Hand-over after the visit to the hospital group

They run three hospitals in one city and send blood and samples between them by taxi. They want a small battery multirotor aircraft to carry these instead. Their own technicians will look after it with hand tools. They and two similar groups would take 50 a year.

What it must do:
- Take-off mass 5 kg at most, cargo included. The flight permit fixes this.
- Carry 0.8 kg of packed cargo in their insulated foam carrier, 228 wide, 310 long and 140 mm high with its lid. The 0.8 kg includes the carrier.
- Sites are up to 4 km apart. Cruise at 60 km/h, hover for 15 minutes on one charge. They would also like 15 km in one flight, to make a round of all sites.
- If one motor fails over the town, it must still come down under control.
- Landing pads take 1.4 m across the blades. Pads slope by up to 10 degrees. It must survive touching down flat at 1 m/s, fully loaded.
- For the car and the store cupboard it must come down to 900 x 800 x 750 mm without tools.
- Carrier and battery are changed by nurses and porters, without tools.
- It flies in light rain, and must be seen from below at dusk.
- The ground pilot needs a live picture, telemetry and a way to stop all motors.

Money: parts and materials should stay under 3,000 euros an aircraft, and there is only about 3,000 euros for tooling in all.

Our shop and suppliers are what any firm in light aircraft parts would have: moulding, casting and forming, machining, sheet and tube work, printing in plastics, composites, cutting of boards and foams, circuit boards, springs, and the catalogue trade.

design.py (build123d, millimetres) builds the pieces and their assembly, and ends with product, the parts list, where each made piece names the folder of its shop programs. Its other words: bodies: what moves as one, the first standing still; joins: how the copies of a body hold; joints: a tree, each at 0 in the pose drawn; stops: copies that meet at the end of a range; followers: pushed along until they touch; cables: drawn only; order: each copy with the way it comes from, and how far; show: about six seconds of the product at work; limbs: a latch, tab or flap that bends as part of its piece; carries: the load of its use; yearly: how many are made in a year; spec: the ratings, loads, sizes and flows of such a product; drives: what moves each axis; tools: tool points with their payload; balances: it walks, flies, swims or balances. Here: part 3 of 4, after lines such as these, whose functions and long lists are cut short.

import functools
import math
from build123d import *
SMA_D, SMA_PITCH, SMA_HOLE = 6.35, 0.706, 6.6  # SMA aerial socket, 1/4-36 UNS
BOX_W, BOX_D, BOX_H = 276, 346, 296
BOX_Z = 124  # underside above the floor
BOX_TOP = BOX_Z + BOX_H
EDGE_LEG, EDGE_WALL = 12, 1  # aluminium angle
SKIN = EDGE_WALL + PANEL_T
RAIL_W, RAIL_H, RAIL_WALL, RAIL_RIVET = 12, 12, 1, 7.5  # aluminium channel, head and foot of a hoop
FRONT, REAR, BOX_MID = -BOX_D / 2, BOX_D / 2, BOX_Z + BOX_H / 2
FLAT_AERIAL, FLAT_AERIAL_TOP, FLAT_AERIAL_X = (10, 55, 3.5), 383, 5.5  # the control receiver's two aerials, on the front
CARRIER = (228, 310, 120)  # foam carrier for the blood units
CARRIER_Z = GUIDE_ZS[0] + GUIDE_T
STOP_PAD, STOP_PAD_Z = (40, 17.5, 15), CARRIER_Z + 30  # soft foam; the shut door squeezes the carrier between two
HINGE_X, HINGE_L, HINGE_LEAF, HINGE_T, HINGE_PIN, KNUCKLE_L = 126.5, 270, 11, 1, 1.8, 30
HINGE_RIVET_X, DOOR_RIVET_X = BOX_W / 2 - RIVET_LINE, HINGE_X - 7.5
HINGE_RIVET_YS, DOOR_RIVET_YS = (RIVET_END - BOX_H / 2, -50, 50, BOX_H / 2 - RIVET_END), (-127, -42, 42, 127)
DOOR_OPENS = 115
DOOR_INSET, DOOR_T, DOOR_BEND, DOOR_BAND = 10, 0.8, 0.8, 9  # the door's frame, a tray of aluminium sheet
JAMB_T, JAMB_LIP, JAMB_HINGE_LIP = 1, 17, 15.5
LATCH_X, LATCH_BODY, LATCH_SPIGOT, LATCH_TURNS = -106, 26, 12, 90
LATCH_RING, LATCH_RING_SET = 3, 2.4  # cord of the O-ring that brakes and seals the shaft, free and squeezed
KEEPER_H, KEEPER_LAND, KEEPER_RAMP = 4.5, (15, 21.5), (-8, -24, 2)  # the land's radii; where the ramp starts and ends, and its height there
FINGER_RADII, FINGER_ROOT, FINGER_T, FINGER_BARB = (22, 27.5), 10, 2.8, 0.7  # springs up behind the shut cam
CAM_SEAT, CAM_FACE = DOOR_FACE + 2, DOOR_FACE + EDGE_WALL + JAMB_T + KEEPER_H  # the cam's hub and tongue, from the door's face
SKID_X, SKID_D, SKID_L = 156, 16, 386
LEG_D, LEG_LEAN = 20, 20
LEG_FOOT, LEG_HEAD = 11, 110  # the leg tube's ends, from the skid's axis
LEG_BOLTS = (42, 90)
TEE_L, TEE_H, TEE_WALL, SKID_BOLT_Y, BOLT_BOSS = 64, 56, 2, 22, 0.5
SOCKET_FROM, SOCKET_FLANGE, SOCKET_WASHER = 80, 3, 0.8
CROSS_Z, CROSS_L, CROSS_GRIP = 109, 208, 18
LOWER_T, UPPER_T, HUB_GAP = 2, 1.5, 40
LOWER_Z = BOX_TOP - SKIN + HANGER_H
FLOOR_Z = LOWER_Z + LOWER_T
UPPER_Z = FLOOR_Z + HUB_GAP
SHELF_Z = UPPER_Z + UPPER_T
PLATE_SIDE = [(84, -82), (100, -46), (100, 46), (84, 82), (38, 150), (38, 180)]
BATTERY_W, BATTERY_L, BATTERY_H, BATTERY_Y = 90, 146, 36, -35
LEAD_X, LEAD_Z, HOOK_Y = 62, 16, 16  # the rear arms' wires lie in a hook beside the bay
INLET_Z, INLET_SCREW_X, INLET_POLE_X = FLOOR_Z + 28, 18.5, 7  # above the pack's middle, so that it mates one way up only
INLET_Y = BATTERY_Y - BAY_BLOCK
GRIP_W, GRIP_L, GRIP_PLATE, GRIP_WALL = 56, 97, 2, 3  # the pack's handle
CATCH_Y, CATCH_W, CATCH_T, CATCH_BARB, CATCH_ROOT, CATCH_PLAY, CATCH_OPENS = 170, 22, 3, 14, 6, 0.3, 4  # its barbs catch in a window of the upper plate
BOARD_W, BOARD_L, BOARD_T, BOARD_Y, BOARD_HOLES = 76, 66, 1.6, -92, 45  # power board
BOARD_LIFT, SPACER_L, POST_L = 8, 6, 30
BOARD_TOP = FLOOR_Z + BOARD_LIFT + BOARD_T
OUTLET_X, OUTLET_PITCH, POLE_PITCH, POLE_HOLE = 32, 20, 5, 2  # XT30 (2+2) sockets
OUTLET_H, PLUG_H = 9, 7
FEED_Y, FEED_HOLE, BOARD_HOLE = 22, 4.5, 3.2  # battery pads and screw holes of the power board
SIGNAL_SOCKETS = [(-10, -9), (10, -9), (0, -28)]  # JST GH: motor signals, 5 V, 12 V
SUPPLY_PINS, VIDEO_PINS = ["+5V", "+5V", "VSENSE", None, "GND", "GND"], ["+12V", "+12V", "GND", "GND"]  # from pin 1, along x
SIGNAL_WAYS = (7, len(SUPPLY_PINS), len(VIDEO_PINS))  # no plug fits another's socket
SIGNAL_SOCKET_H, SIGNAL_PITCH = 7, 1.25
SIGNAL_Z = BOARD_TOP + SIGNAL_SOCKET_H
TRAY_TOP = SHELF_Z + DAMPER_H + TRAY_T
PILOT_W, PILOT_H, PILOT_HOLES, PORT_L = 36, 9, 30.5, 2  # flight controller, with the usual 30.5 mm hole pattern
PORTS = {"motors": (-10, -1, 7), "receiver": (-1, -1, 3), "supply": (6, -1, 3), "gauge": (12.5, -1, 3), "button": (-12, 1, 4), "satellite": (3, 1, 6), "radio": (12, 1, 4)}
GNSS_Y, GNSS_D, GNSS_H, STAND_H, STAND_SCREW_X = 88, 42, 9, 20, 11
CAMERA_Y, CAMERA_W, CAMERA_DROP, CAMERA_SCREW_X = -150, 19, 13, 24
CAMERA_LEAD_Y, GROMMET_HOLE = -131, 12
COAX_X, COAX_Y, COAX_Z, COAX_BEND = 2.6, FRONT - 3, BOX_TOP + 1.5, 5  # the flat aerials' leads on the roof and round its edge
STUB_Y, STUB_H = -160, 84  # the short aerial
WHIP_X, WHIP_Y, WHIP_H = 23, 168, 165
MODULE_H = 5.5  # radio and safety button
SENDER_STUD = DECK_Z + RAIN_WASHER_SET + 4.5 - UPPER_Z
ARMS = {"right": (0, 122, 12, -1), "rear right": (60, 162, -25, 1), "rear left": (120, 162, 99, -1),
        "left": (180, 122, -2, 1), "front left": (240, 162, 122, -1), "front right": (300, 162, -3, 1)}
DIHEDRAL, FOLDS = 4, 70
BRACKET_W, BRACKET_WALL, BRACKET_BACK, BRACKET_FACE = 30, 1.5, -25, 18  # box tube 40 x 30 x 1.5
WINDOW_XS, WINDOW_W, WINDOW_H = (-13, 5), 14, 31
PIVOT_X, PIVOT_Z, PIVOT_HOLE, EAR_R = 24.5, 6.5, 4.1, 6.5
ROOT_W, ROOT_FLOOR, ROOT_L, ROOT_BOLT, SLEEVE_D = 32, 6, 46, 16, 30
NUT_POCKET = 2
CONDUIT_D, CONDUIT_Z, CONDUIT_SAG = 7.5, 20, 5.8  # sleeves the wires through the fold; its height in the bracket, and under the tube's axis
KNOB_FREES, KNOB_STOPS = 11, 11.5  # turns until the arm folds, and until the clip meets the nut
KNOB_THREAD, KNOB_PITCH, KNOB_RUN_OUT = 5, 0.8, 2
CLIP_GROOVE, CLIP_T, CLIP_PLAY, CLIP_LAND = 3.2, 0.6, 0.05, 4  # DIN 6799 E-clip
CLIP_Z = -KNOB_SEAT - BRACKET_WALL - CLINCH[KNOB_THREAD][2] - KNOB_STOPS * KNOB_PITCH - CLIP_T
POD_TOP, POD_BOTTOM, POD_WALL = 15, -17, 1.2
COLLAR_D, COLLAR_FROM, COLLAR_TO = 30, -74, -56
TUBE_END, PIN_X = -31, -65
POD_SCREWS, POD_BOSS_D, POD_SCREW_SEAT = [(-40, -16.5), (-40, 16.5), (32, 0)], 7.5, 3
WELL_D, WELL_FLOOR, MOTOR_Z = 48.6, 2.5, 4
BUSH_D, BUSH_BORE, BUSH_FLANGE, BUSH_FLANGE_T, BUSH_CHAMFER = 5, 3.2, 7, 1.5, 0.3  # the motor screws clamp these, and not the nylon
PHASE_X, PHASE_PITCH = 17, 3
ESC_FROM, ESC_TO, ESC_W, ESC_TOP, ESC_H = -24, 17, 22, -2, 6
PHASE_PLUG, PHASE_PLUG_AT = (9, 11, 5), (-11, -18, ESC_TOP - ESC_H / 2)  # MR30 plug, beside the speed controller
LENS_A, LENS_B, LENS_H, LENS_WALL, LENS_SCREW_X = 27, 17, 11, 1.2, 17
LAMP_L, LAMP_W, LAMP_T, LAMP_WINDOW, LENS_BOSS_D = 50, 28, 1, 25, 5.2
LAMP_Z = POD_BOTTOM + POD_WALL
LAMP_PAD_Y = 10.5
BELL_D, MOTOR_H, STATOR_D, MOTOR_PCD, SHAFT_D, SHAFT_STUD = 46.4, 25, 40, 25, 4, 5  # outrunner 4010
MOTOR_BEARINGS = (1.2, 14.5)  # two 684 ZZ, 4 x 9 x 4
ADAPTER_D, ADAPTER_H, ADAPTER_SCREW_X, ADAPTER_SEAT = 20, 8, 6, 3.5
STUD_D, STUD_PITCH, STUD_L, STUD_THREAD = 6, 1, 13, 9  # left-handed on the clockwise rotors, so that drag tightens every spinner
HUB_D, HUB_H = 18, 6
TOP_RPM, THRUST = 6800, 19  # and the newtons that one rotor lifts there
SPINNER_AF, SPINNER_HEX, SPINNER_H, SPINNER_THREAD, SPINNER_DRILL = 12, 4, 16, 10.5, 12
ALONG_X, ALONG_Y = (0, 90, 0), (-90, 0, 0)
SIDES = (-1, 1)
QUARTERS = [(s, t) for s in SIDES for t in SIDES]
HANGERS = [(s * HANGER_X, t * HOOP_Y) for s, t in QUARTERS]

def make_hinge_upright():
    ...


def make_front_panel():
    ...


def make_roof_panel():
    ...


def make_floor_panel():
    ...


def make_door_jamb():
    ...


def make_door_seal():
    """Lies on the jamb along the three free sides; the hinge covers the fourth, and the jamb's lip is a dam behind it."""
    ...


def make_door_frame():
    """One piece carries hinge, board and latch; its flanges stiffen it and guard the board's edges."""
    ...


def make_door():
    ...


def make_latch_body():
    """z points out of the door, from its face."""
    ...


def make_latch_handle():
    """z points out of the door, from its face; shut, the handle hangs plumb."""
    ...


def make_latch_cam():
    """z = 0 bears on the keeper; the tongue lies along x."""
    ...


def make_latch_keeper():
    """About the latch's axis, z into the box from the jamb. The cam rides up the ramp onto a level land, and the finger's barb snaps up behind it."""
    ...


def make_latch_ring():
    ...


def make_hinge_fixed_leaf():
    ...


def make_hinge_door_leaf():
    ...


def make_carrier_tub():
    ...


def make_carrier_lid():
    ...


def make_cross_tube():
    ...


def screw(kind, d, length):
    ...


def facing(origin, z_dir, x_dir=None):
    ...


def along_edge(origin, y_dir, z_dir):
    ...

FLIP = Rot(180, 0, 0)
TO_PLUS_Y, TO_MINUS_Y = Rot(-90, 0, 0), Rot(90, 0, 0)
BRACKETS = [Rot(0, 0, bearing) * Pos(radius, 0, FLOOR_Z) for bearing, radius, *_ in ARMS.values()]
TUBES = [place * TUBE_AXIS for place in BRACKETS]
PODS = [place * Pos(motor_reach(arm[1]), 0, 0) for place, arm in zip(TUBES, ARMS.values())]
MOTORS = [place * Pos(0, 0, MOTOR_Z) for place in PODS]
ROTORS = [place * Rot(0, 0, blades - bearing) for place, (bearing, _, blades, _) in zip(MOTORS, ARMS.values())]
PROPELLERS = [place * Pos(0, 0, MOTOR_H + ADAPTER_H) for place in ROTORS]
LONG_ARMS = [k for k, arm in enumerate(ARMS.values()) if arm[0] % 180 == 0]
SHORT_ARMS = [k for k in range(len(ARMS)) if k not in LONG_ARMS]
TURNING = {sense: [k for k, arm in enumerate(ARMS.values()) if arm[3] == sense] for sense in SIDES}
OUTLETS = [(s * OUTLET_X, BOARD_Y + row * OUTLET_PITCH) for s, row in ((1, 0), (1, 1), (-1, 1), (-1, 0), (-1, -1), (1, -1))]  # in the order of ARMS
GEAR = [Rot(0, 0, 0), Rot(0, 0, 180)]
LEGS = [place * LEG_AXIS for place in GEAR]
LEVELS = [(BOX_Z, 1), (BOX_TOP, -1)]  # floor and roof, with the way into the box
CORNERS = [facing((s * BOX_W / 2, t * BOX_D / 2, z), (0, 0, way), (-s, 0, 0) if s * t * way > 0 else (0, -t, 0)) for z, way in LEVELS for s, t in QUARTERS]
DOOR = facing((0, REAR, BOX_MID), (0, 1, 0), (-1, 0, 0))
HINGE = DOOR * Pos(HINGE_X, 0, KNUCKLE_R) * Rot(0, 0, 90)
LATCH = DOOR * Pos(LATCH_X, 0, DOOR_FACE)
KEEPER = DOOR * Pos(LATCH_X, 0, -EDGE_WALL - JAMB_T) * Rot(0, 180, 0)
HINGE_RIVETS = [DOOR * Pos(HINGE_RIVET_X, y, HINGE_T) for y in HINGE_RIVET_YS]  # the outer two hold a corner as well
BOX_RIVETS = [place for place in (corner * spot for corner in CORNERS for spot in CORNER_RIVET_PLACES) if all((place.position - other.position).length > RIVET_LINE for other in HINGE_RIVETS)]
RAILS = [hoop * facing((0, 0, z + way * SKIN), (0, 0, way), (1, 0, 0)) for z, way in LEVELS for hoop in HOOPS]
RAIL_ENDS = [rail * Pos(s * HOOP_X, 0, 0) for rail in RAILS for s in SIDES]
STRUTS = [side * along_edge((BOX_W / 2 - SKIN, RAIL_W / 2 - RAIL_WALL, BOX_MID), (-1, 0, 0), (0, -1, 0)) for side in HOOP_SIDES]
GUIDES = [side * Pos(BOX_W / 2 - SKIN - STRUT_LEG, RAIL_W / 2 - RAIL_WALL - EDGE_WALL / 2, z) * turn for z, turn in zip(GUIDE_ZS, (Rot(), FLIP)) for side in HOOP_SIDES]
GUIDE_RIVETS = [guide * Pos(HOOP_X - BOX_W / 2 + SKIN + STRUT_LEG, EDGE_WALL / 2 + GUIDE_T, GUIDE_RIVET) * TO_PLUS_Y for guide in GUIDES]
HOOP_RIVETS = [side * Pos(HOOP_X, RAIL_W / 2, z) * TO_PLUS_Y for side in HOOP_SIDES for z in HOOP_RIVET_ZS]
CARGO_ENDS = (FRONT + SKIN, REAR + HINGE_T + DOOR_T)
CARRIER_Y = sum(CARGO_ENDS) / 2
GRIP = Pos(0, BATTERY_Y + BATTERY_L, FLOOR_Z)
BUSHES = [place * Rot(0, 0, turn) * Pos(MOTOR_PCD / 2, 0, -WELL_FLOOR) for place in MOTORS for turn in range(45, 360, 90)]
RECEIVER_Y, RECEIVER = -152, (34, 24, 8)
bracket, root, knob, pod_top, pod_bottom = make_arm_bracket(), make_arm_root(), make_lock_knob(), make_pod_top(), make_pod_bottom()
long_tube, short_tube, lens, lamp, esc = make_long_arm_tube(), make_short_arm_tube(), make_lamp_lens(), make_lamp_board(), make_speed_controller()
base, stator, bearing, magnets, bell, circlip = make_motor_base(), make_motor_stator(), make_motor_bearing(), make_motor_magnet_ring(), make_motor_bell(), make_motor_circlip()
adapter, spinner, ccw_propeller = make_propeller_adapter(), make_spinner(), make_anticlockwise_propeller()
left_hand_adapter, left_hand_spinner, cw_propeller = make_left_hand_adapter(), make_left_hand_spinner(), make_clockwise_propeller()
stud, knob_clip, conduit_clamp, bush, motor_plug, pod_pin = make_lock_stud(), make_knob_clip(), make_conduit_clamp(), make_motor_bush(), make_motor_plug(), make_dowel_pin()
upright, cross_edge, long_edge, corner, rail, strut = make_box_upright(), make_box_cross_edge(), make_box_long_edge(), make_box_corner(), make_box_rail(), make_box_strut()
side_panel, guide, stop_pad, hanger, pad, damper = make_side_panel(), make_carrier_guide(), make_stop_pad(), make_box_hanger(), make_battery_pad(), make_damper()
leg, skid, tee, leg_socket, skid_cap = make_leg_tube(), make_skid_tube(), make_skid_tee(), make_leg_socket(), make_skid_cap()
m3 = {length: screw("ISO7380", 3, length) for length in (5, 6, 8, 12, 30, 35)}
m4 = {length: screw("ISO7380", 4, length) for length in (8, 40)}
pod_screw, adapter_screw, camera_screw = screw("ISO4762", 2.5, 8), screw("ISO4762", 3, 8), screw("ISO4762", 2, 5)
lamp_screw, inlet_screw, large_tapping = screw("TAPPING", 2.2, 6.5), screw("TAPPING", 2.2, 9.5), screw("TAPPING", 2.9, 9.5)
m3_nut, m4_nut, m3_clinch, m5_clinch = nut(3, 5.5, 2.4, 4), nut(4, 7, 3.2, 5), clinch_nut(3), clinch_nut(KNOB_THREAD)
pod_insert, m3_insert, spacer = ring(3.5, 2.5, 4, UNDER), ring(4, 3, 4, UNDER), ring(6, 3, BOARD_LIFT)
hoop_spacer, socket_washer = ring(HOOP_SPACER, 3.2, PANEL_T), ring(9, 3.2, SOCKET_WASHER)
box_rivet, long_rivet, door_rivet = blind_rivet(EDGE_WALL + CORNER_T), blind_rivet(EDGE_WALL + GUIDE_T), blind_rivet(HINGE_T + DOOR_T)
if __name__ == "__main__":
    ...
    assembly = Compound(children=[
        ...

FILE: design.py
        *[place * Pos(ROOT_BOLT, ROOT_W / 2 - NUT_POCKET, 0) * TO_PLUS_Y * m3_nut for place in TUBES],  # Root nut
        *[place * pod_top for place in PODS],  # Pod top
        *[place * Pos(PIN_X, 0, -COLLAR_D / 2) * pod_pin for place in PODS],  # Pod pin
        *[place * pod_bottom for place in PODS],  # Pod bottom
        *[place * Pos(*p, 0) * pod_insert for place in PODS for p in POD_SCREWS],  # Pod insert
        *[place * Pos(*p, POD_SCREW_SEAT) * pod_screw for place in PODS for p in POD_SCREWS],  # Pod screw
        *[place * esc for place in PODS],  # Speed controller
        *[place * Pos(PHASE_PLUG_AT) * motor_plug for place in PODS],  # Motor plug
        *[place * Pos(0, 0, POD_BOTTOM) * lens for place in PODS],  # Lamp lens
        *[place * Pos(0, 0, LAMP_Z + LAMP_T) * FLIP * lamp for place in PODS],  # Lamp board
        *[place * Pos(s * LENS_SCREW_X, 0, LAMP_Z + LAMP_T) * lamp_screw for place in PODS for s in SIDES],  # Lamp screw
        *[place * base for place in MOTORS],  # Motor base
        *[place * stator for place in MOTORS],  # Motor stator
        *[place * Pos(0, 0, z) * bearing for place in MOTORS for z in MOTOR_BEARINGS],  # Motor bearing
        *[place * bush for place in BUSHES],  # Motor bush
        *[place * Pos(0, 0, -BUSH_FLANGE_T) * FLIP * m3[8] for place in BUSHES],  # Motor screw
        *[place * bell for place in ROTORS],  # Motor bell
        *[place * magnets for place in ROTORS],  # Motor magnet ring
        *[place * circlip for place in ROTORS],  # Motor circlip
        *[ROTORS[k] * Pos(0, 0, MOTOR_H) * adapter for k in TURNING[1]],  # Propeller adapter
        *[ROTORS[k] * Pos(0, 0, MOTOR_H) * left_hand_adapter for k in TURNING[-1]],  # Left-hand adapter
        *[place * Pos(s * ADAPTER_SCREW_X, 0, MOTOR_H + ADAPTER_SEAT) * adapter_screw for place in ROTORS for s in SIDES],  # Adapter screw
        *[PROPELLERS[k] * ccw_propeller for k in TURNING[1]],  # Anticlockwise propeller
        *[PROPELLERS[k] * cw_propeller for k in TURNING[-1]],  # Clockwise propeller
        *[PROPELLERS[k] * Pos(0, 0, HUB_H) * spinner for k in TURNING[1]],  # Spinner
        *[PROPELLERS[k] * Pos(0, 0, HUB_H) * left_hand_spinner for k in TURNING[-1]],  # Left-hand spinner

        *[Pos(*p, BOX_TOP - SKIN) * hanger for p in HANGERS],  # Box hanger
        *[Pos(*p, FLOOR_Z) * m4[8] for p in HANGERS],  # Hub screw
        *[Pos(*p, BOX_TOP - SKIN - RAIL_WALL) * FLIP * m4[8] for p in HANGERS],  # Roof screw
        *[along_edge((s * BOX_W / 2, t * BOX_D / 2, BOX_MID), (-s, 0, 0), (0, -t, 0)) * upright for s, t in QUARTERS if (s, t) != (-1, 1)],  # Box upright
        along_edge((-BOX_W / 2, REAR, BOX_MID), (1, 0, 0), (0, -1, 0)) * make_hinge_upright(),  # Hinge upright-1
        *[along_edge((0, t * BOX_D / 2, z), (0, -t, 0), (0, 0, way)) * cross_edge for t in SIDES for z, way in LEVELS],  # Box cross edge
        *[along_edge((s * BOX_W / 2, 0, z), (-s, 0, 0), (0, 0, way)) * long_edge for s in SIDES for z, way in LEVELS],  # Box long edge
        *[place * corner for place in CORNERS],  # Box corner
        *[place * box_rivet for place in BOX_RIVETS],  # Box rivet
        *[place * rail for place in RAILS],  # Box rail
        *[place * strut for place in STRUTS],  # Box strut
        *[place * box_rivet for place in HOOP_RIVETS],  # Hoop rivet
        *[place * Pos(0, 0, RAIL_WALL) * m3_clinch for place in RAIL_ENDS],  # Hoop nut
        *[place * FLIP * hoop_spacer for place in RAIL_ENDS],  # Hoop spacer
        *[place * Pos(0, 0, -SKIN) * FLIP * m3[8] for place in RAIL_ENDS[4:]],  # Hoop screw
        *[facing((s * (BOX_W / 2 - SKIN), 0, BOX_MID), (s, 0, 0), (0, s, 0)) * side_panel for s in SIDES],  # Side panel
        Pos(0, FRONT + SKIN, BOX_MID) * TO_MINUS_Y * make_front_panel(),  # Front panel-1
        Pos(0, 0, BOX_TOP - SKIN) * make_roof_panel(),  # Roof panel-1
        Pos(0, 0, BOX_Z + EDGE_WALL) * make_floor_panel(),  # Floor panel-1
        *[place * guide for place in GUIDES],  # Carrier guide
        *[place * long_rivet for place in GUIDE_RIVETS],  # Guide rivet
        *[Pos(0, y - s * STOP_PAD[1] / 2, STOP_PAD_Z) * stop_pad for s, y in zip(SIDES, CARGO_ENDS)],  # Stop pad
        Pos(0, CARRIER_Y, CARRIER_Z) * make_carrier_tub(),  # Carrier tub-1
        Pos(0, CARRIER_Y, CARRIER_Z + CARRIER[2]) * make_carrier_lid(),  # Carrier lid-1

        DOOR * Pos(0, 0, -EDGE_WALL - JAMB_T) * make_door_jamb(),  # Door jamb-1
        DOOR * Pos(0, 0, -EDGE_WALL) * make_door_seal(),  # Door seal-1
        KEEPER * make_latch_keeper(),  # Latch keeper-1
        HINGE * make_hinge_fixed_leaf(),  # Hinge fixed leaf-1
        HINGE * make_hinge_door_leaf(),  # Hinge door leaf-1
        *[place * long_rivet for place in HINGE_RIVETS],  # Hinge rivet
        *[DOOR * Pos(DOOR_RIVET_X, y, HINGE_T + DOOR_T) * door_rivet for y in DOOR_RIVET_YS],  # Door rivet
        DOOR * Pos(0, 0, HINGE_T) * make_door_frame(),  # Door frame-1
        DOOR * Pos(0, 0, HINGE_T + DOOR_T) * make_door(),  # Door-1
        LATCH * make_latch_body(),  # Latch body-1
        LATCH * make_latch_handle(),  # Latch handle-1
        LATCH * Pos(0, 0, LATCH_RING_SET / 2) * make_latch_ring(),  # Latch ring-1
        LATCH * Pos(0, 0, -CAM_FACE) * Rot(0, 0, 180) * make_latch_cam(),  # Latch cam-1
        LATCH * Pos(0, 0, LATCH_RING_SET) * screw("TAPPING", 2.9, 19),  # Cam screw-1

        *[place * leg_socket for place in GEAR],  # Leg socket
        *[place * Pos(0, 0, -SKIN - SOCKET_FLANGE) * FLIP * socket_washer for place in RAIL_ENDS[:4]],  # Socket washer
        *[place * Pos(0, 0, -SKIN - SOCKET_FLANGE - SOCKET_WASHER) * FLIP * m3[12] for place in RAIL_ENDS[:4]],  # Socket screw
        Pos(-CROSS_L / 2, 0, CROSS_Z) * make_cross_tube(),  # Cross tube-1
        *[place * Pos(0, 0, LEG_FOOT) * Rot(0, -90, 0) * leg for place in LEGS],  # Leg tube
        *[place * tee for place in LEGS],  # Skid tee
        *[place * Pos(0, -SKID_L / 2, 0) * Rot(0, 0, 90) * skid for place in LEGS],  # Skid tube
        *[place * Pos(0, s * SKID_L / 2, 0) * Rot(-s * 90, 0, 0) * skid_cap for place in LEGS for s in SIDES],  # Skid cap
        *[place * Pos(0, -LEG_D / 2 - TEE_WALL - BOLT_BOSS, z) * TO_MINUS_Y * m3[30] for place in LEGS for z in LEG_BOLTS],  # Leg bolt
        *[place * Pos(0, LEG_D / 2 + TEE_WALL + BOLT_BOSS, z) * TO_PLUS_Y * m3_nut for place in LEGS for z in LEG_BOLTS],  # Leg nut
        *[place * Pos(SKID_D / 2 + TEE_WALL + BOLT_BOSS, s * SKID_BOLT_Y, 0) * Rot(ALONG_X) * m3[30] for place in LEGS for s in SIDES],  # Skid bolt
        *[place * Pos(-SKID_D / 2 - TEE_WALL - BOLT_BOSS, s * SKID_BOLT_Y, 0) * Rot(0, -90, 0) * m3_nut for place in LEGS for s in SIDES],  # Skid nut
    ])


# ================================================================ product
def spot(place, x=0, y=0, z=0):
    return [round(v, 3) for v in (place * Pos(x, y, z)).position]


def way(place, x=0, y=0, z=0):
    return [round(v, 5) for v in Vector((place * Pos(x, y, z)).position - place.position).normalized()]


def copies(name, count, group=0):
    """The names of one group of count copies."""
    return [f"{name}-{group * count + n + 1}" for n in range(count)]


def made(material, finish):
    return {"material": material, "finish": finish}


def bought(name, grams, finish="black plastic", material="electronics", **more):
    return {"bought": name, "grams": grams, "finish": finish, "material": material, **more}


def thread(male, d, pitch, start, end):
    return {"male": male, "d": d, "pitch": pitch, "from": list(start), "to": list(end)}


def put(names, direction=(0, 0, 1), travel=40):
    return {"put": [names] if isinstance(names, str) else list(names), "from": list(direction), "travel": travel}


PHENOLIC = made("phenolic laminate", "#232427 plastic")
CARBON = made("carbon fibre", "#232427 plastic")  # woven laminate
NYLON = made("PA12", "#2c2d30 plastic")
BRIGHT = made("aluminium 6063-T6", "aluminium")

BLUE_BOARD = made("foam", "#0878c0 plastic")  # rigid, with a plastic skin on each face, 450 g a square metre
FOAM = made("foam", "black foam")
BLACK_ALLOY = made("aluminium 6061-T6", "black anodised")
BARE_ALLOY, SHEET_ALLOY = made("aluminium 6061-T6", "aluminium"), made("aluminium 5052-H32", "aluminium")
MOTOR = "spoked-bell brushless motor, stator 40 x 10, 370 rpm/V, 25 V 22 A"
PIANO_HINGE = f"continuous stop hinge 22 x 1, {HINGE_L} long, aluminium, stops at {DOOR_OPENS} degrees"
FOAM_CARRIER = "insulated blood carrier, polystyrene foam, 4 litres"

MADE = {
    "Lower plate": CARBON, "Upper plate": PHENOLIC, "Controller tray": PHENOLIC,
    "Canopy": made("ASA", "#1a8cf0 plastic"),
    "Arm bracket": BRIGHT, "Arm root": NYLON,
    "Lock knob": made("PA12", "#f26a1e plastic"), "Conduit clamp": NYLON, "Motor bush": BARE_ALLOY,
    "Lock stud": {**BLACK_ALLOY, "threads": [thread(True, KNOB_THREAD, KNOB_PITCH, (0, 0, -KNOB_RUN_OUT), (0, 0, CLIP_Z + CLIP_T + CLIP_PLAY))]},
    "Long arm tube": PHENOLIC, "Short arm tube": PHENOLIC,
    "Pod top": NYLON, "Pod bottom": NYLON, "Lamp lens": made("PA12", "white plastic"), "Lamp board": made("FR4", "white"),
    **dict.fromkeys(("Propeller adapter", "Left-hand adapter"), {**BLACK_ALLOY, "threads": [thread(True, STUD_D, STUD_PITCH, (0, 0, ADAPTER_H + STUD_L), (0, 0, ADAPTER_H + STUD_L - STUD_THREAD))]}),
    **dict.fromkeys(("Spinner", "Left-hand spinner"), {**BLACK_ALLOY, "threads": [thread(False, STUD_D, STUD_PITCH, (0, 0, 0), (0, 0, SPINNER_THREAD))]}),
    "Battery bay": NYLON, "Battery grip": NYLON, "Battery pad": FOAM, "Power board": made("FR4", "green"),
    "Receiver stand": NYLON, "Camera mount": NYLON, "Box hanger": BLACK_ALLOY,
    "Box upright": BRIGHT, "Hinge upright": BRIGHT, "Box cross edge": BRIGHT, "Box long edge": BRIGHT, "Box rail": BARE_ALLOY, "Box strut": BRIGHT, "Box corner": SHEET_ALLOY,
    "Side panel": BLUE_BOARD, "Front panel": BLUE_BOARD, "Floor panel": BLUE_BOARD, "Door": BLUE_BOARD, "Roof panel": {**BLUE_BOARD, "finish": "#8e9298 plastic"},
    "Carrier guide": NYLON, "Stop pad": FOAM, "Door jamb": made("ASA", "#0878c0 plastic"), "Door seal": FOAM, "Door frame": SHEET_ALLOY,
    "Latch body": NYLON, "Latch handle": NYLON, "Latch cam": NYLON, "Latch keeper": NYLON,
    "Leg socket": NYLON, "Skid tee": NYLON, "Leg tube": PHENOLIC, "Skid tube": PHENOLIC, "Cross tube": PHENOLIC,
}
# every machine screw without a nylon-insert nut goes in with medium threadlocker
STANDARD = {
    "ISO7380 M3x5": ["Deck screw", "Board screw"],
    "ISO7380 M3x6": ["Spacer screw", "Crown screw", "Foot screw", "Head screw", "Stand screw", "Controller screw"],
    "ISO7380 M3x8": ["Motor screw", "Hoop screw"], "ISO7380 M3x12": ["Socket screw"],
    "ISO7380 M3x30": ["Leg bolt", "Skid bolt"], "ISO7380 M3x35": ["Root bolt"],
    "ISO7380 M4x8": ["Hub screw", "Roof screw"], "ISO7380 M4x40": ["Pivot bolt"],
    "ISO4762 M2x5": ["Camera screw"], "ISO4762 M2.5x8": ["Pod screw"], "ISO4762 M3x8": ["Adapter screw"],
    "TAPPING 2.2x6.5": ["Lamp screw"], "TAPPING 2.2x9.5": ["Inlet screw"], "TAPPING 2.9x9.5": ["Lower bay screw", "Upper bay screw", "Mount screw"], "TAPPING 2.9x19": ["Cam screw"],
    "ISO10511 M3": ["Deck post nut", "Root nut", "Leg nut", "Skid nut"], "ISO10511 M4": ["Pivot nut"],
    "CLINCH M3": ["Foot nut", "Head nut", "Hoop nut"], "CLINCH M5": ["Knob nut"], "INSERT M2.5x4": ["Pod insert"], "INSERT M3x4": ["Stand insert"],
    "NYLON M4": ["Friction washer"], "DIN6799 3.2": ["Knob clip"], "ISO2338 3x6": ["Pod pin"],
}
SMA_SOCKET = [thread(False, SMA_D, SMA_PITCH, (0, 0, 0), (0, 0, 5))]
UNITS = {
    "Motor base": bought(MOTOR, 13, "black anodised", "aluminium 7075", threads=[thread(False, 3, 0.5, spot(Rot(0, 0, turn), MOTOR_PCD / 2), spot(Rot(0, 0, turn), MOTOR_PCD / 2, 0, 4)) for turn in range(45, 360, 90)]),
    "Motor stator": bought(MOTOR, 58, "copper", "copper on silicon steel"),
    "Motor bearing": bought(MOTOR, 1, "steel", "bearing steel"),
    "Motor magnet ring": bought(MOTOR, 32, "blackened steel", "steel and neodymium"),
    "Motor bell": bought(MOTOR, 12.8, "black anodised", "aluminium and steel", threads=[thread(False, 3, 0.5, (s * ADAPTER_SCREW_X, 0, MOTOR_H), (s * ADAPTER_SCREW_X, 0, MOTOR_H - 5.5)) for s in SIDES]),
    "Motor circlip": bought(MOTOR, 0.12, "blackened steel", "spring steel"),
    "Anticlockwise propeller": bought("carbon propeller 14 x 5.5, anticlockwise, bore 6", 17, "#8d9098 plastic", "carbon fibre"),
    "Clockwise propeller": bought("carbon propeller 14 x 5.5, clockwise, bore 6", 17, "#8d9098 plastic", "carbon fibre"),
    "Speed controller": bought("brushless speed controller 6S 30 A, three-phase, potted, with MR30 socket", 16, "#1c2f6e plastic"),
    "Motor plug": bought("MR30 three-pole cable plug connector, 30 A", 1.1, "yellow plastic", "PA6 and brass"),
    "Battery": bought("lithium polymer battery pack 6S 22.2 V 8 Ah 20C in a hard case, with protection board, thermistor and current gauge, anti-spark blade socket", 950, "#3a3f4a plastic", "lithium polymer"),
    "Battery inlet": bought("floating blade panel plug connector, 150 A, with three data contacts", 15, "black plastic", "PA6 and copper"),
    "Arm socket": bought("XT30 (2+2) board socket connector, 30 A", 1.2, "yellow plastic", "PA6 and brass"),
    "Arm plug": bought("XT30 (2+2) cable plug connector, 30 A", 1.2, "yellow plastic", "PA6 and brass"),
    "Arm fuse": bought("low-profile mini blade fuse 30 A 32 V, with board clips", 1.3, "green plastic", "PA6 and brass"),
    **{f"{name} connector": bought(f"JST GH {ways}-way socket with plug connector", 0.4, "white plastic", "PA6") for name, ways in zip(("Signal", "Supply", "Video"), SIGNAL_WAYS)},
    "Flight controller": bought("flight controller 5 V 2 W with gyroscopes, accelerometers and barometer", 16,
                                threads=[thread(False, 3, 0.5, (s * PILOT_HOLES / 2, t * PILOT_HOLES / 2, 0), (s * PILOT_HOLES / 2, t * PILOT_HOLES / 2, 6)) for s, t in QUARTERS]),
    "Satellite receiver": bought("GNSS receiver module with compass, 5 V 0.3 W", 17),
    "Control receiver": bought("radio control receiver 2.4 GHz, 5 V 0.5 W", 9),
    "Video sender": bought("video transmitter 5.8 GHz, 12 V 2 W, SMA", 9, threads=[thread(True, SMA_D, SMA_PITCH, (0, 0, UPPER_T), (0, 0, SENDER_STUD))]),
    "Telemetry radio": bought("telemetry radio module 433 MHz, 5 V 0.5 W, SMA, potted", 9, threads=[thread(True, SMA_D, SMA_PITCH, (0, 0, MODULE_H), (0, 0, MODULE_H + 5))]),
    "Safety button": bought("safety push button switch with buzzer, 5 V, sealed", 4),
    "Camera": bought("board camera 19 mm, 12 V 1 W", 8, threads=[thread(False, 2, 0.4, (s * CAMERA_W / 2, 0, 0), (s * (CAMERA_W / 2 - 4), 0, 0)) for s in SIDES]),
    "Stub aerial": bought("rubber duck antenna 5.8 GHz, SMA", 7, material="TPE and brass", threads=SMA_SOCKET),
    "Whip aerial": bought("quarter-wave whip antenna 433 MHz, SMA", 6, material="steel and brass", threads=SMA_SOCKET),
    "Flat aerial": bought("cased printed antenna 2.4 GHz on a coaxial lead", 2, material="ABS and FR4"),
    "Aerial nut": bought("SMA bulkhead spacer nut 1/4-36 x 6", 1.8, "brass", "brass", threads=[thread(False, SMA_D, SMA_PITCH, (0, 0, 0), (0, 0, SPACER_L))]),
    "Damper": bought("rubber damper grommet for 5 mm holes", 0.4, "blue rubber", "rubber"),
    "Latch ring": bought("O-ring 8 x 3, EPDM 50", 0.3, "black rubber", "rubber EPDM"),
    "Canopy washer": bought("sealing washer 3.1 x 7 x 1, EPDM", 0.04, "black rubber", "rubber EPDM"),
    "Aerial washer": bought("sealing washer 6.4 x 12 x 1, EPDM", 0.1, "black rubber", "rubber EPDM"),
    "Skid cap": bought("rubber ferrule for 16 mm tube", 7, "black rubber", "rubber"),
    "Camera grommet": bought("push-in grommet with a tapered lip, hole 12, bore 8, panel 2, EPDM", 0.7, "black rubber", "rubber EPDM"),
    "Deck post": bought("male-female hexagon standoff M3 x 6 + 6, 5.5 across flats, brass", 1.41, "brass", "brass",
                        threads=[thread(True, 3, 0.5, (0, 0, -0.75), (0, 0, -6)), thread(False, 3, 0.5, (0, 0, SPACER_L), (0, 0, 1.5))]),
    "Board spacer": bought("aluminium round spacer M3 x 8, threaded, outside 6", 0.48, "aluminium", "aluminium", threads=[thread(False, 3, 0.5, (0, 0, 0), (0, 0, BOARD_LIFT))]),
    "Crown post": bought("aluminium round spacer M3 x 30, threaded, outside 6", 1.8, "aluminium", "aluminium", threads=[thread(False, 3, 0.5, (0, 0, 0), (0, 0, POST_L))]),
    "Hoop spacer": bought("aluminium round spacer M3 x 3, plain, outside 6", 0.16, "aluminium", "aluminium"),
    "Socket washer": bought("large or penny washer ISO7093 M3, 9 x 0.8, zinc steel", 0.35, "zinc steel", "mild steel"),
    "Pivot spring": bought("disc spring 10 x 4.2 x 0.6, stainless, 500 N", 0.3, "stainless steel", "stainless spring steel 301", flexible=True),
    **{name: bought("blind rivet 2.4 x 6, dome, aluminium, grip 2 to 4", 0.18, "aluminium", "aluminium AlMg3.5", set=True) for name in ("Box rivet", "Hoop rivet", "Guide rivet", "Hinge rivet")},
    "Door rivet": bought("blind rivet 2.4 x 4, dome, aluminium, grip 0.5 to 2", 0.15, "aluminium", "aluminium AlMg3.5", set=True),
    "Hinge fixed leaf": bought(PIANO_HINGE, 12, "aluminium", "aluminium"), "Hinge door leaf": bought(PIANO_HINGE, 10, "aluminium", "aluminium"),
    "Carrier tub": bought(FOAM_CARRIER, 130, "white plastic", "expanded polystyrene", prop=True), "Carrier lid": bought(FOAM_CARRIER, 52, "white plastic", "expanded polystyrene", prop=True),
}


def arm_parts(k):
    """The copies of one arm, by piece."""
    counts = {"Foot nut": 4, "Head nut": 2, "Foot screw": 4, "Head screw": 2, "Pod insert": 3, "Pod screw": 3, "Lamp screw": 2, "Motor bearing": 2, "Motor screw": 4, "Motor bush": 4, "Adapter screw": 2, "Friction washer": 2}
    parts = {name: copies(name, count, k) for name, count in counts.items()}
    parts["tube"] = [f"Long arm tube-{LONG_ARMS.index(k) + 1}" if k in LONG_ARMS else f"Short arm tube-{SHORT_ARMS.index(k) + 1}"]
    for role, anticlockwise, clockwise in (("propeller", "Anticlockwise propeller", "Clockwise propeller"), ("adapter", "Propeller adapter", "Left-hand adapter"), ("spinner", "Spinner", "Left-hand spinner")):
        parts[role] = [f"{anticlockwise}-{TURNING[1].index(k) + 1}" if k in TURNING[1] else f"{clockwise}-{TURNING[-1].index(k) + 1}"]
    return lambda *names: [copy for name in names for copy in parts.get(name, [f"{name}-{k + 1}"])]


MOTOR_FIXED, MOTOR_MOVING = ("Motor base", "Motor stator", "Motor bearing"), ("Motor bell", "Motor magnet ring", "Motor circlip")
UP, DOWN, FORE, AFT = (0, 0, 1), (0, 0, -1), (0, -1, 0), (0, 1, 0)
bodies, joints, stops, drives, joins = {"frame": []}, [], [], [], []
bracket_steps, arm_steps, propeller_steps = [], [], []
for k, (name, (bearing, knob_radius, blades, sense)) in enumerate(ARMS.items()):
    of, up, down, out, left, right = arm_parts(k), way(PODS[k], z=1), way(PODS[k], z=-1), way(PODS[k], x=1), way(PODS[k], y=1), way(PODS[k], y=-1)
    bodies[f"{name} knob"] = of("Lock knob", "Lock stud", "Knob clip")
    bodies[f"{name} arm"] = of("Arm root", "Friction washer", "tube", "Root bolt", "Root nut", "Pod top", "Pod pin", "Pod bottom", "Pod insert", "Pod screw", "Speed controller", "Motor plug",
                               "Lamp lens", "Lamp board", "Lamp screw", "Motor bush", "Motor screw", *MOTOR_FIXED)
    bodies[f"{name} rotor"] = of(*MOTOR_MOVING, "adapter", "Adapter screw", "propeller", "spinner")
    joints += [
        {"name": f"{name} rotor", "type": "hinge", "on": f"{name} arm", "moves": f"{name} rotor", "at": spot(MOTORS[k]), "axis": way(MOTORS[k], z=sense)},
        {"name": f"{name} lock", "type": "screw", "on": "frame", "moves": f"{name} knob", "at": spot(BRACKETS[k], z=HUB_GAP), "axis": UP, "pitch": KNOB_PITCH, "range": [0, 360 * KNOB_STOPS]},
        {"name": f"{name} fold", "type": "hinge", "on": "frame", "moves": f"{name} arm", "at": spot(BRACKETS[k], PIVOT_X, 0, PIVOT_Z), "axis": left, "range": [0, FOLDS],
         "after": {f"{name} lock": 360 * KNOB_FREES}, "holds_by": of("Lock stud", "Arm root")}]
    stops += [{"joint": f"{name} fold", "at": 0, "between": of("Arm root", "Arm bracket")}, {"joint": f"{name} fold", "at": FOLDS, "between": [*of("Arm root"), "Lower plate-1"]},
              {"joint": f"{name} lock", "at": 360 * KNOB_STOPS, "between": of("Knob clip", "Knob nut")}]
    # 370 rpm/V gives 0.026 N m an ampere: 12 A for good, 22 A at most
    drives.append({"joint": f"{name} rotor", "by": of("Motor stator", "Motor magnet ring"), "rated": 0.3, "peak": 0.55, "speed": 6 * TOP_RPM})
    joins += [[nut_copy, *of("Arm bracket"), "press"] for nut_copy in of("Foot nut", "Head nut", "Knob nut")]  # clinched: the wall flows into the nut's groove
    joins += [[insert, *of("Pod bottom"), "press"] for insert in of("Pod insert")]  # knurled and melted in
    joins += [[*of("tube", "Arm root"), "glue"], [*of("tube", "Pod top"), "glue"], [*of("Arm socket"), "Power board-1", "solder"], [*of("Arm fuse"), "Power board-1", "solder"],
              [*of("Lock knob", "Lock stud"), "press"], [*of("Pod pin", "Pod top"), "glue"], [*of("Conduit clamp", "Arm bracket"), "glue"], [*of("Speed controller", "Pod top"), "snap"],
              *[[copy, *of("Pod top"), "glue"] for copy in of("Motor bush")], *[[copy, *of("Arm root"), "glue"] for copy in of("Friction washer")],
              [*of("Arm plug", "Arm socket"), "press"], [*of("Motor plug", "Speed controller"), "press"]]  # plugged in, and held by their spring contacts
    bracket_steps += [  # the nuts are pressed in against a horn anvil that reaches into the tube
        {"group": f"{name} bracket", "steps": [put(of("Arm bracket")), *[{"put": of(nuts), "path": [[0, 0, lift], [60 * v for v in way(BRACKETS[k], x=-1)]]} for nuts, lift in (("Foot nut", 3), ("Head nut", -3), ("Knob nut", -6))],
                                               put(of("Conduit clamp"), way(BRACKETS[k], x=-1), 10)]},
        put(f"@{name} bracket"), put(of("Foot screw"), DOWN, 10)]
    arm_steps += [
        {"group": f"{name} lamp shell", "steps": [put(of("Pod bottom")), put(of("Pod insert"), up, 10), put(of("Lamp lens"), down, 10), put(of("Lamp board"), up, 25), put(of("Lamp screw"), up, 25)]},
        {"group": f"{name} tube", "steps": [put(of("Arm root")), put(of("Friction washer")[0], left, 5), put(of("Friction washer")[1], right, 5),
                                            put(of("tube"), out, 50), put(of("Root bolt"), right), put(of("Root nut"), left, 10)]},
        {"group": f"{name} arm", "steps": [put(of("Pod top")), put(of("Motor bush"), down, 25), put(of(*MOTOR_FIXED, *MOTOR_MOVING), up, 20), put(of("Motor screw"), down, 25),
                                           put(of("Speed controller"), down, 25), {"put": of("Motor plug"), "path": [[6 * v for v in out], [25 * v for v in down]]},
                                           put(of("adapter"), up, 10), put(of("Adapter screw"), up, 25), put(f"@{name} tube", way(PODS[k], x=-1), 50), put(of("Pod pin"), down, 10),
                                           put(f"@{name} lamp shell", down, 25), put(of("Pod screw"), up, 25)]},
        put(f"@{name} arm", way(BRACKETS[k], x=1), 50), put(of("Pivot bolt"), right, 45), put(of("Pivot spring"), left, 15), put(of("Pivot nut"), left, 15),
        {"group": f"{name} knob", "steps": [put(of("Lock stud")), put(of("Lock knob"), UP, 15)]}, put(f"@{name} knob", UP, 25),
        {"put": of("Knob clip"), "path": [[WINDOW_XS[1] * v for v in way(BRACKETS[k], x=1)], [25 * v for v in left]]}, put(of("Arm plug"))]
    propeller_steps += [put(of("propeller"), up, 20), put(of("spinner"), up, 15)]

bodies["door"] = ["Door frame-1", "Door-1", "Hinge door leaf-1", *copies("Door rivet", 4), "Latch body-1", "Stop pad-2"]
bodies["latch"] = ["Latch handle-1", "Latch ring-1", "Latch cam-1", "Cam screw-1"]
bodies["carrier"] = ["Carrier tub-1", "Carrier lid-1"]
bodies["battery"] = ["Battery-1", "Battery grip-1"]
joints += [
    {"name": "door", "type": "hinge", "on": "frame", "moves": "door", "at": spot(HINGE), "axis": UP, "range": [0, DOOR_OPENS], "after": {"latch": LATCH_TURNS}, "holds_by": ["Latch cam-1", "Latch keeper-1"]},
    {"name": "latch", "type": "hinge", "on": "door", "moves": "latch", "at": spot(LATCH), "axis": AFT, "range": [0, LATCH_TURNS], "holds_by": ["Latch ring-1", "Latch body-1"]},
    {"name": "carrier", "type": "slide", "on": "frame", "moves": "carrier", "at": [0, CARRIER_Y, CARRIER_Z], "axis": AFT, "range": [0, BOX_D], "comes_out": True, "after": {"latch": LATCH_TURNS, "door": DOOR_OPENS}},
    {"name": "battery", "type": "slide", "on": "frame", "moves": "battery", "at": [0, BATTERY_Y, INLET_Z], "axis": AFT, "range": [0, PLATE_SIDE[-1][1] - BATTERY_Y], "comes_out": True,
     "after": {"battery catch": CATCH_OPENS}, "holds_by": ["Battery grip-1", "Upper plate-1"]}]
limbs = [
    {"name": "battery catch", "of": "Battery grip-1", "box": [[-CATCH_W, CATCH_ROOT, HUB_GAP - CATCH_T - 1], [CATCH_W, GRIP_L, HUB_GAP + 3]],
     "at": spot(GRIP, 0, CATCH_ROOT, HUB_GAP - CATCH_PLAY - CATCH_T / 2), "axis": way(GRIP, x=-1), "range": [0, CATCH_OPENS]},
    {"name": "latch detent", "of": "Latch keeper-1", "box": [[FINGER_RADII[0] - 0.2, -13, 1], [FINGER_RADII[1] + 1, FINGER_ROOT, KEEPER_H + 2]],
     "at": spot(KEEPER, sum(FINGER_RADII) / 2, FINGER_ROOT, KEEPER_H - FINGER_T / 2), "axis": way(KEEPER, x=1), "range": [0, 3.5]}]
followers = [{"joint": "latch detent", "between": ["latch detent", "Latch cam-1"], "toward": -1}]
stops += [{"joint": "door", "at": 0, "between": ["Door frame-1", "Door seal-1"]}, {"joint": "door", "at": DOOR_OPENS, "between": ["Hinge door leaf-1", "Hinge fixed leaf-1"]},
          *[{"joint": "latch", "at": end, "between": ["Latch handle-1", "Latch body-1"]} for end in (0, LATCH_TURNS)],
          {"joint": "carrier", "at": 0, "between": ["Carrier tub-1", "Stop pad-1"]}, {"joint": "battery", "at": 0, "between": ["Battery-1", "Battery bay-1"]}]

# the panels are bonded to the angles and hoops with elastic adhesive, and brace them
BONDED = {"Floor panel-1": ["Box long edge-1", "Box long edge-3", "Box cross edge-1", "Box cross edge-3", *copies("Box rail", 2)],
          "Roof panel-1": ["Box long edge-2", "Box long edge-4", "Box cross edge-2", "Box cross edge-4", *copies("Box rail", 2, 1)],
          "Side panel-1": ["Box upright-1", "Hinge upright-1", *copies("Box long edge", 2), "Box strut-2", "Box strut-4"],
          "Side panel-2": ["Box upright-2", "Box upright-3", *copies("Box long edge", 2, 1), "Box strut-1", "Box strut-3"],
          "Front panel-1": [*copies("Box upright", 2), *copies("Box cross edge", 2), "Stop pad-1", *copies("Flat aerial", 2)],
          "Door jamb-1": ["Hinge upright-1", "Box upright-3", *copies("Box cross edge", 2, 1), "Door seal-1", "Latch keeper-1"],
          "Door frame-1": ["Door-1", "Latch body-1"], "Door-1": ["Stop pad-2"], "Cross tube-1": copies("Leg socket", 2), "Battery-1": ["Battery grip-1"],
          # these stick on adhesive foam tape
          "Lower plate-1": ["Control receiver-1"], "Upper plate-1": [*copies("Battery pad", 2), "Telemetry radio-1", "Safety button-1"], "Receiver stand-1": ["Satellite receiver-1"]}
joins += [[other, one, "glue"] for one, others in BONDED.items() for other in others]
joins += [[damper_copy, plate, "snap"] for damper_copy in copies("Damper", 4) for plate in ("Upper plate-1", "Controller tray-1")]
joins += [[cap, f"Skid tube-{n // 2 + 1}", "press"] for n, cap in enumerate(copies("Skid cap", 4))]
CONNECTORS = ["Signal connector-1", "Supply connector-1", "Video connector-1"]
joins += [[connector, "Power board-1", "solder"] for connector in CONNECTORS]  # the socket is soldered and its plug latches in it
joins += [[insert, "Receiver stand-1", "press"] for insert in copies("Stand insert", 2)]  # knurled and melted in
joins += [[nut_copy, f"Box rail-{n // 2 + 1}", "press"] for n, nut_copy in enumerate(copies("Hoop nut", 8))]  # clinched
joins += [["Camera grommet-1", "Lower plate-1", "snap"], ["Carrier lid-1", "Carrier tub-1", "press"]]
LEFT, RIGHT = (-1, 0, 0), (1, 0, 0)


def rivet_steps(name, places, directions, chosen=lambda place: True):
    """The rivets of one name, face by face."""
    faces = [[f"{name}-{n + 1}" for n, place in enumerate(places) if chosen(place) and Vector(way(place, z=1)).dot(Vector(direction)) > 0.9] for direction in directions]
    return [put(rivets, direction, 15) for rivets, direction in zip(faces, directions) if rivets]


def hoop_steps(n):
    """A hoop is riveted flat on the bench; its hangers are screwed on first, while a driver reaches them."""
    def own(place):
        return place.position.Y * SIDES[n] > 0

    steps = [{"group": f"hoop head {n + 1}", "steps": [put(f"Box rail-{n + 3}"), put(copies("Hoop nut", 2, n + 2), DOWN, 15),
                                                       put([f"Box hanger-{n + k}" for k in (1, 3)]), put([f"Roof screw-{n + k}" for k in (1, 3)], DOWN, 20)]}]
    return [*steps, {"group": f"hoop {n + 1}", "steps": [
        put(f"Box rail-{n + 1}"), put(copies("Hoop nut", 2, n), UP, 15), put(copies("Box strut", 2, n)), put(f"@hoop head {n + 1}"), *rivet_steps("Hoop rivet", HOOP_RIVETS, (FORE, AFT), own),
        *[put(f"Carrier guide-{k + 1}", way(place, y=1), 25) for k, place in enumerate(GUIDES) if own(place)], *rivet_steps("Guide rivet", GUIDE_RIVETS, (FORE, AFT), own)]}]


def side_steps(n, uprights):
    """A side is bonded and riveted flat in a frame jig, round its panel, whose notches place the corners."""
    s = SIDES[n]
    return {"group": f"box side {n + 1}", "steps": [
        put(f"Side panel-{n + 1}"), put([*copies("Box corner", 2, n), *copies("Box corner", 2, n + 2)], (s, 0, 0), 30),
        *[put(name, (s, t, 0), 25) for name, t in zip(uprights, SIDES)], *[put(name, (s, 0, t), 25) for name, t in zip(copies("Box long edge", 2, n), SIDES)],
        *rivet_steps("Box rivet", BOX_RIVETS, [(s, 0, 0)])]}


box_steps = [
    side_steps(0, ["Box upright-1", "Hinge upright-1"]), side_steps(1, ["Box upright-2", "Box upright-3"]), *hoop_steps(0), *hoop_steps(1),
    {"group": "box core", "steps": [put("Floor panel-1"), put(copies("Hoop spacer", 4)), put("@hoop 1"), put("@hoop 2"), put("Roof panel-1"), put(copies("Hoop spacer", 4, 1))]},
    {"group": "jamb", "steps": [put("Door jamb-1"), put("Latch keeper-1", FORE, 10)]},
    {"group": "box front", "steps": [put("Front panel-1"), put("Stop pad-1", AFT, 20)]},
    put("@box side 1"), put("@box core", RIGHT, 30), put(["Hoop screw-1", "Hoop screw-3"], UP, 15), put("@box front", RIGHT, 30), put("@jamb", RIGHT, 30),
    put("@box side 2", RIGHT, 30), put(["Hoop screw-2", "Hoop screw-4"], UP, 15),
    *[put(f"Box cross edge-{n + 1}", (0, t, z), 25) for n, (t, z) in enumerate(QUARTERS)], *rivet_steps("Box rivet", BOX_RIVETS, (UP, DOWN, FORE, AFT))]
door_steps = [
    put("Door seal-1", AFT, 10), {"group": "carrier", "steps": [put("Carrier tub-1"), put("Carrier lid-1")]}, put("@carrier", AFT, BOX_D),
    {"group": "door", "steps": [put("Door frame-1"), put(["Hinge fixed leaf-1", "Hinge door leaf-1"], FORE, 15), put(copies("Door rivet", 4), AFT, 15),
                                put("Door-1", AFT, 15), put("Latch body-1", AFT, 15), put("Stop pad-2", FORE, 20)]},
    {"put": ["Latch cam-1"], "path": [[0, -2, 0], [-40, 0, 0], [0, 30, 0]]}, put("@door", AFT), put(copies("Hinge rivet", 4), AFT, 15),
    put("Latch ring-1", AFT, 10), put("Latch handle-1", AFT, 20), put("Cam screw-1", AFT, 25)]
gear_steps = []
for n, place in enumerate(LEGS):
    aft, fore = way(place, y=1), way(place, y=-1)
    gear_steps += [{"group": f"skid {n + 1}", "steps": [
        put(f"Skid tee-{n + 1}"), put(f"Skid tube-{n + 1}", aft, SKID_L), put(copies("Skid bolt", 2, n), way(place, x=1)), put(copies("Skid nut", 2, n), way(place, x=-1), 10),
        put(f"Skid cap-{2 * n + 1}", fore), put(f"Skid cap-{2 * n + 2}", aft), put(f"Leg tube-{n + 1}", way(place, z=1), 60), put(f"Leg bolt-{2 * n + 1}", fore), put(f"Leg nut-{2 * n + 1}", aft, 10)]},
        put(f"@skid {n + 1}", way(place, z=-1)), put(f"Leg bolt-{2 * n + 2}", fore), put(f"Leg nut-{2 * n + 2}", aft, 10)]
order = [
    *box_steps,
    {"group": "leg yoke", "steps": [put("Cross tube-1"), put("Leg socket-1", (1, 0, 0)), put("Leg socket-2", (-1, 0, 0))]},
    put("@leg yoke", DOWN), put(copies("Socket washer", 4), DOWN, 15), put(copies("Socket screw", 4), DOWN, 15), *gear_steps, *door_steps,
    {"group": "hub floor", "steps": [
        put("Lower plate-1"), put("Camera grommet-1", UP, 10), *bracket_steps,
        put("Battery bay-1"), put(copies("Lower bay screw", 6), DOWN, 15),
        put(copies("Board spacer", 4)), put(copies("Spacer screw", 4), DOWN, 10),
        {"group": "power board", "steps": [put("Power board-1"), put(copies("Arm socket", 6)), put(copies("Arm fuse", 6)), put(CONNECTORS)]},
        # the inlet is soldered to the board's two wires on the bench, and goes in and out with it
        put("@power board", UP, 50), {"put": ["Battery inlet-1"], "path": [[0, -22, 0], [0, 0, 40]]}, put(copies("Inlet screw", 2), FORE, 15), put(copies("Board screw", 4)),
        {"group": "camera", "steps": [put("Camera mount-1"), put("Camera-1", DOWN, 25), put("Camera screw-1", (-1, 0, 0), 6), put("Camera screw-2", (1, 0, 0), 6)]},
        put("@camera", DOWN), put(copies("Mount screw", 2)), put("Control receiver-1")]},
    put("@hub floor"), put(copies("Hub screw", 4)), put(copies("Flat aerial", 2), FORE, 10),
    {"group": "hub shelf", "steps": [
        put("Upper plate-1"), put(copies("Battery pad", 2), DOWN, 10), put("Video sender-1", DOWN, 20), put("Aerial nut-1", UP, 20),
        put([*copies("Deck post", 2), "Crown post-1"]), put([*copies("Deck post nut", 2), "Crown screw-1"], DOWN, 10),
        {"group": "mast", "steps": [put("Receiver stand-1"), put(copies("Stand insert", 2), DOWN, 10), put("Satellite receiver-1")]},
        {"group": "controller", "steps": [put("Controller tray-1"), put("Flight controller-1"), put(copies("Controller screw", 4), DOWN, 10)]},
        put("@mast"), put(copies("Stand screw", 2), DOWN, 10), put(copies("Damper", 4), UP, 10), put("@controller", UP, 10), put(["Telemetry radio-1", "Safety button-1"])]},
    put("@hub shelf"), put([*copies("Head screw", 12), *copies("Upper bay screw", 6)], UP, 15),
    *arm_steps,
    put("Canopy-1", UP, 80), put([*copies("Canopy washer", 3), "Aerial washer-1"], UP, 15), put([*copies("Deck screw", 2), "Crown screw-2"], UP, 15), put(["Stub aerial-1", "Whip aerial-1"], UP, 15),
    *propeller_steps,
    {"group": "battery", "steps": [put("Battery-1"), put("Battery grip-1", AFT, 10)]}, put("@battery", AFT, 240)]


def through_fold(k, name, across=0, over=0):
    """The way of the conduit, or of a wire in it, from its clamp to well inside the tube."""
    return [*[["frame", spot(BRACKETS[k], x, across, CONDUIT_Z + over), way(BRACKETS[k], x=1)] for x in (BRACKET_BACK - 4, 0)],
            *[[f"{name} arm", spot(TUBES[k], x, across, over - CONDUIT_SAG), way(TUBES[k], x=1)] for x in (ROOT_FLOOR, ROOT_L + 5)]]


def arm_lead(k, name, lane, d, finish):
    """One of the three wires that run side by side from the power board through an arm to its speed controller."""
    (x, y), pitch, arch = OUTLETS[k], 3.3, BOARD_TOP + OUTLET_H + PLUG_H
    side = math.copysign(1, x)
    # x, y, z and heading of the run between the plates, for the right half
    run = {-1: [], 0: [(62, -86, 477, 35), (76, -52, 470, 90), (76, -22, 468, 90)], 1: [(LEAD_X, -52, 478, 90), *[(LEAD_X, along, FLOOR_Z + LEAD_Z, 90) for along in (HOOK_Y, 90)]]}[round((y - BOARD_Y) / OUTLET_PITCH)]
    points = [["frame", [x, y + lane * POLE_PITCH, arch], UP], ["frame", [x + side * 10, y + lane * POLE_PITCH, arch + 10], [side, 0, 0]]]
    for px, py, pz, heading in run:
        (qx, qy, _), (dx, dy, _) = spot(Pos(px, py) * Rot(0, 0, heading), y=lane * pitch), way(Rot(0, 0, heading), x=1)
        points.append(["frame", [side * qx, qy, pz], [side * dx, dy, 0]])
    across, out = side * lane * pitch, way(TUBES[k], x=1)
    points += through_fold(k, name, *{-1: (-1.4 * side, -0.6), 0: (1.4 * side, -0.6), 1: (0, 1.7)}[lane])
    # beyond the conduit the wires lie in waves, and give the 22 mm that folding draws out; the stiff conduit pushes them back
    points += [[f"{name} arm", spot(TUBES[k], ROOT_L + 30 + 26 * n, across, 7 * (-1) ** n), out] for n in range(5)]
    points += [[f"{name} arm", spot(PODS[k], ESC_FROM, across, ESC_TOP - ESC_H / 2 - 1), out]]
    return {"d": d, "finish": finish, "through": points}


def phase_lead(k, name, lane, finish):
    """From the stator down through the well's floor and round the speed controller to its plug; long enough to plug in with the controller out."""
    (x, y, z), past = PHASE_PLUG_AT, ESC_TO + 2.2
    run = [((PHASE_X, lane * PHASE_PITCH, MOTOR_Z + 5), (0.3, 0, -1)), ((past, lane * PHASE_PITCH, 0), DOWN), ((past + 1, -9, z - 0.5 - 2.3 * (lane + 1)), FORE),
           ((6, y - lane * PHASE_PITCH, z), LEFT), ((x + PHASE_PLUG[0] - 3, y - lane * PHASE_PITCH, z), LEFT)]
    return {"d": 2.2, "finish": finish, "through": [[f"{name} arm", spot(PODS[k], *at), way(PODS[k], *heading)] for at, heading in run]}


def lead(d, finish, *points):
    return {"d": d, "finish": finish, "through": [["frame", list(p), list(direction)] for p, direction in points]}


def flat_lead(colours, *points, **ends):
    """Thin cores that lie side by side along x; one whose colour is named in ends goes on alone through those points."""
    offsets = [1.1 * (n - (len(colours) - 1) / 2) for n in range(len(colours))]
    return [lead(1, f"{colour} rubber", *[((x + dx, y, z), direction) for (x, y, z), direction in points], *ends.get(colour, [])) for dx, colour in zip(offsets, colours)]


def socket_pin(socket, pins, net, second=False):
    """Where a core enters its plug on the power board, at the first or the second pin of its net."""
    (x, y), pin = socket, pins.index(net) + (1 if second else 0)
    return (x + SIGNAL_PITCH * (pin - (len(pins) - 1) / 2), BOARD_Y + y, SIGNAL_Z), DOWN


def port(name, inward=False):
    """Where a lead leaves or enters its plug on the flight controller."""
    x, side, _ = PORTS[name]
    return (x, side * (PILOT_W / 2 + PORT_L), TRAY_TOP + PILOT_H / 2), (0, -side if inward else side, 0)


def toward_board(name):
    """From a plug on the flight controller forward to the upper plate's window."""
    return port(name), ((PORTS[name][0], -70, SHELF_Z + 5), (0, -1, -0.3))


# Rails
#   22.2 V, 26 A in hover, 6 x 22 = 132 A at most: battery (160 A) -> 150 A inlet (the main isolator: the pack parks clear of it) -> two 8 AWG wires -> power board
#     -> six 30 A fuses -> six XT30 outlets -> 16 AWG pairs -> 30 A speed controllers -> MR30 plugs -> three phase wires each -> motors (22 A at most)
#     -> each speed controller's input -> 0.25 A fuse -> lamp board's LEDs, 0.03 A
#   5 V, 2 A: 3 A fuse -> power board's regulator -> flight controller -> satellite receiver, control receiver, telemetry radio, safety button
#   12 V, 1 A: power board's second regulator -> video sender and camera
# Signals: flight controller -> power board -> the outlets' signal contacts -> speed controllers, which sense the rotors by the
#   windings' voltage. The safety button and the radio's motor cut take these signals away, and all six drives stop.
#   The pack's gauge -> the inlet's data contacts -> flight controller, which so knows current and charge.
#   Flight controller <-> telemetry radio: a serial link on four cores, ground, 5 V, send and receive.
#   Flight controller <-> satellite receiver: the same four, and the compass's clock and data. Safety button: ground, 5 V, switch and buzzer.
cables = []
for k, name in enumerate(ARMS):
    pod, arm = PODS[k], f"{name} arm"
    cables += [arm_lead(k, name, lane, d, finish) for lane, d, finish in ((-1, 2.8, "red rubber"), (0, 2.8, "black rubber"), (1, 1.6, "white rubber"))]
    cables += [{"d": CONDUIT_D, "finish": "black plastic", "through": through_fold(k, name)}]  # corrugated nylon conduit
    cables += [phase_lead(k, name, lane, f"{colour} rubber") for lane, colour in ((-1, "red"), (0, "yellow"), (1, "black"))]
    # the lamp's wires make a loop, so that the pod can be opened
    loop = [((-16, LAMP_PAD_Y, ESC_TOP - ESC_H), DOWN), ((-8, 17, -11), RIGHT), ((7, 19, -11), RIGHT), ((11, 14.8, -11), FORE), ((7, LAMP_PAD_Y, -11.2), LEFT), ((3.6, LAMP_PAD_Y, -11.2), LEFT), ((0, LAMP_PAD_Y, LAMP_Z + LAMP_T), DOWN)]
    cables += [{"d": 1, "finish": f"{colour} rubber", "through": [[arm, spot(pod, x, s * y, z), way(pod, dx, s * dy, dz)] for (x, y, z), (dx, dy, dz) in loop]} for s, colour in ((-1, "red"), (1, "black"))]
SIGNAL_X, SIGNAL_Y = SIGNAL_SOCKETS[0]
SUPPLY, VIDEO = (SIGNAL_SOCKETS[1], SUPPLY_PINS), (SIGNAL_SOCKETS[2], VIDEO_PINS)
cables += [
    *[lead(6.3, f"{colour} rubber", ((s * INLET_POLE_X, INLET_Y - 5, INLET_Z), FORE), ((s * INLET_POLE_X, BOARD_Y + FEED_Y, BOARD_TOP), DOWN)) for s, colour in ((-1, "black"), (1, "red"))],
    *flat_lead(("black", "green", "blue"), ((13.5, INLET_Y - 2.5, INLET_Z + 5), FORE), ((13.5, -55, UPPER_Z), UP), ((13, -44, SHELF_Z + 5), (0, 1, 0.3)), port("gauge", True)),
    *flat_lead(("white",) * len(ARMS) + ("black",), *toward_board("motors"), ((SIGNAL_X, BOARD_Y + SIGNAL_Y, SIGNAL_Z), DOWN)),
    # the 5 V lead's ground crosses under its other two cores
    *flat_lead(("black", "red", "yellow"), *toward_board("supply"), red=[socket_pin(*SUPPLY, "+5V")], yellow=[socket_pin(*SUPPLY, "VSENSE")],
               black=[((7, -90, UPPER_Z - 6), (0.3, -1, -1)), socket_pin(*SUPPLY, "GND")]),
    *flat_lead(("black", "red", "white"), ((-10, RECEIVER_Y + 6, FLOOR_Z + RECEIVER[2]), UP), ((-8, -130, 470), (0.1, 1, 0.2)), ((-1, -90, 482), (0, 1, 0.5)), ((-1, -50, TRAY_TOP + 2), (0, 1, 0.2)), port("receiver", True)),
    *flat_lead(("red", "black"), ((0, STUB_Y + 15, UPPER_Z - 3.5), AFT), red=[socket_pin(*VIDEO, "+12V")], black=[socket_pin(*VIDEO, "GND", second=True)]),
    *flat_lead(("red", "black"), ((-0.6, CAMERA_Y + 7, LOWER_Z - CAMERA_DROP), AFT), ((-0.6, CAMERA_LEAD_Y, LOWER_Z), UP), ((0, -125.5, SIGNAL_Z + 7), AFT),
               red=[socket_pin(*VIDEO, "+12V", second=True)], black=[socket_pin(*VIDEO, "GND")]),
    lead(1, "yellow rubber", ((1.2, CAMERA_Y + 7, LOWER_Z - CAMERA_DROP), AFT), ((1.2, CAMERA_LEAD_Y, LOWER_Z), UP), ((5, -138, 465), (0.4, -1, 1)), ((8, STUB_Y + 11, UPPER_Z - 7), UP)),
    *flat_lead(("black", "red", "white", "yellow", "green", "blue"), port("satellite"), ((8, 42, TRAY_TOP + PILOT_H), (0, 1, 0.5)), ((3, GNSS_Y - 20, SHELF_Z + STAND_H + 3), AFT)),
    *[core for name, s, back, colours in (("radio", 1, 38, ("black", "red", "white", "green")), ("button", -1, 16, ("black", "red", "white", "blue")))
      for core in flat_lead(colours, port(name), ((s * WHIP_X, 70, SHELF_Z + 3), AFT), ((s * WHIP_X, WHIP_Y - back, SHELF_Z + 3), AFT))],
    # the control receiver's two coaxial leads go down through the grommet and under the camera, out of its view, and hang over the box's edge to the aerials
    *[lead(1.1, "black rubber", ((s * COAX_X, RECEIVER_Y + RECEIVER[1] / 2, FLOOR_Z + 6), AFT), ((s * COAX_X, CAMERA_LEAD_Y, FLOOR_Z), DOWN),
           *[((s * COAX_X, y, COAX_Z), FORE) for y in (CAMERA_Y + 7, COAX_Y + COAX_BEND)], ((s * COAX_X, COAX_Y, COAX_Z - COAX_BEND), DOWN),
           ((s * FLAT_AERIAL_X, FRONT + EDGE_WALL - FLAT_AERIAL[2] / 2, FLAT_AERIAL_TOP), DOWN)) for s in SIDES]]


def rotors_to(turns):
    return {f"{name} rotor": 360 * turns for name in ARMS}
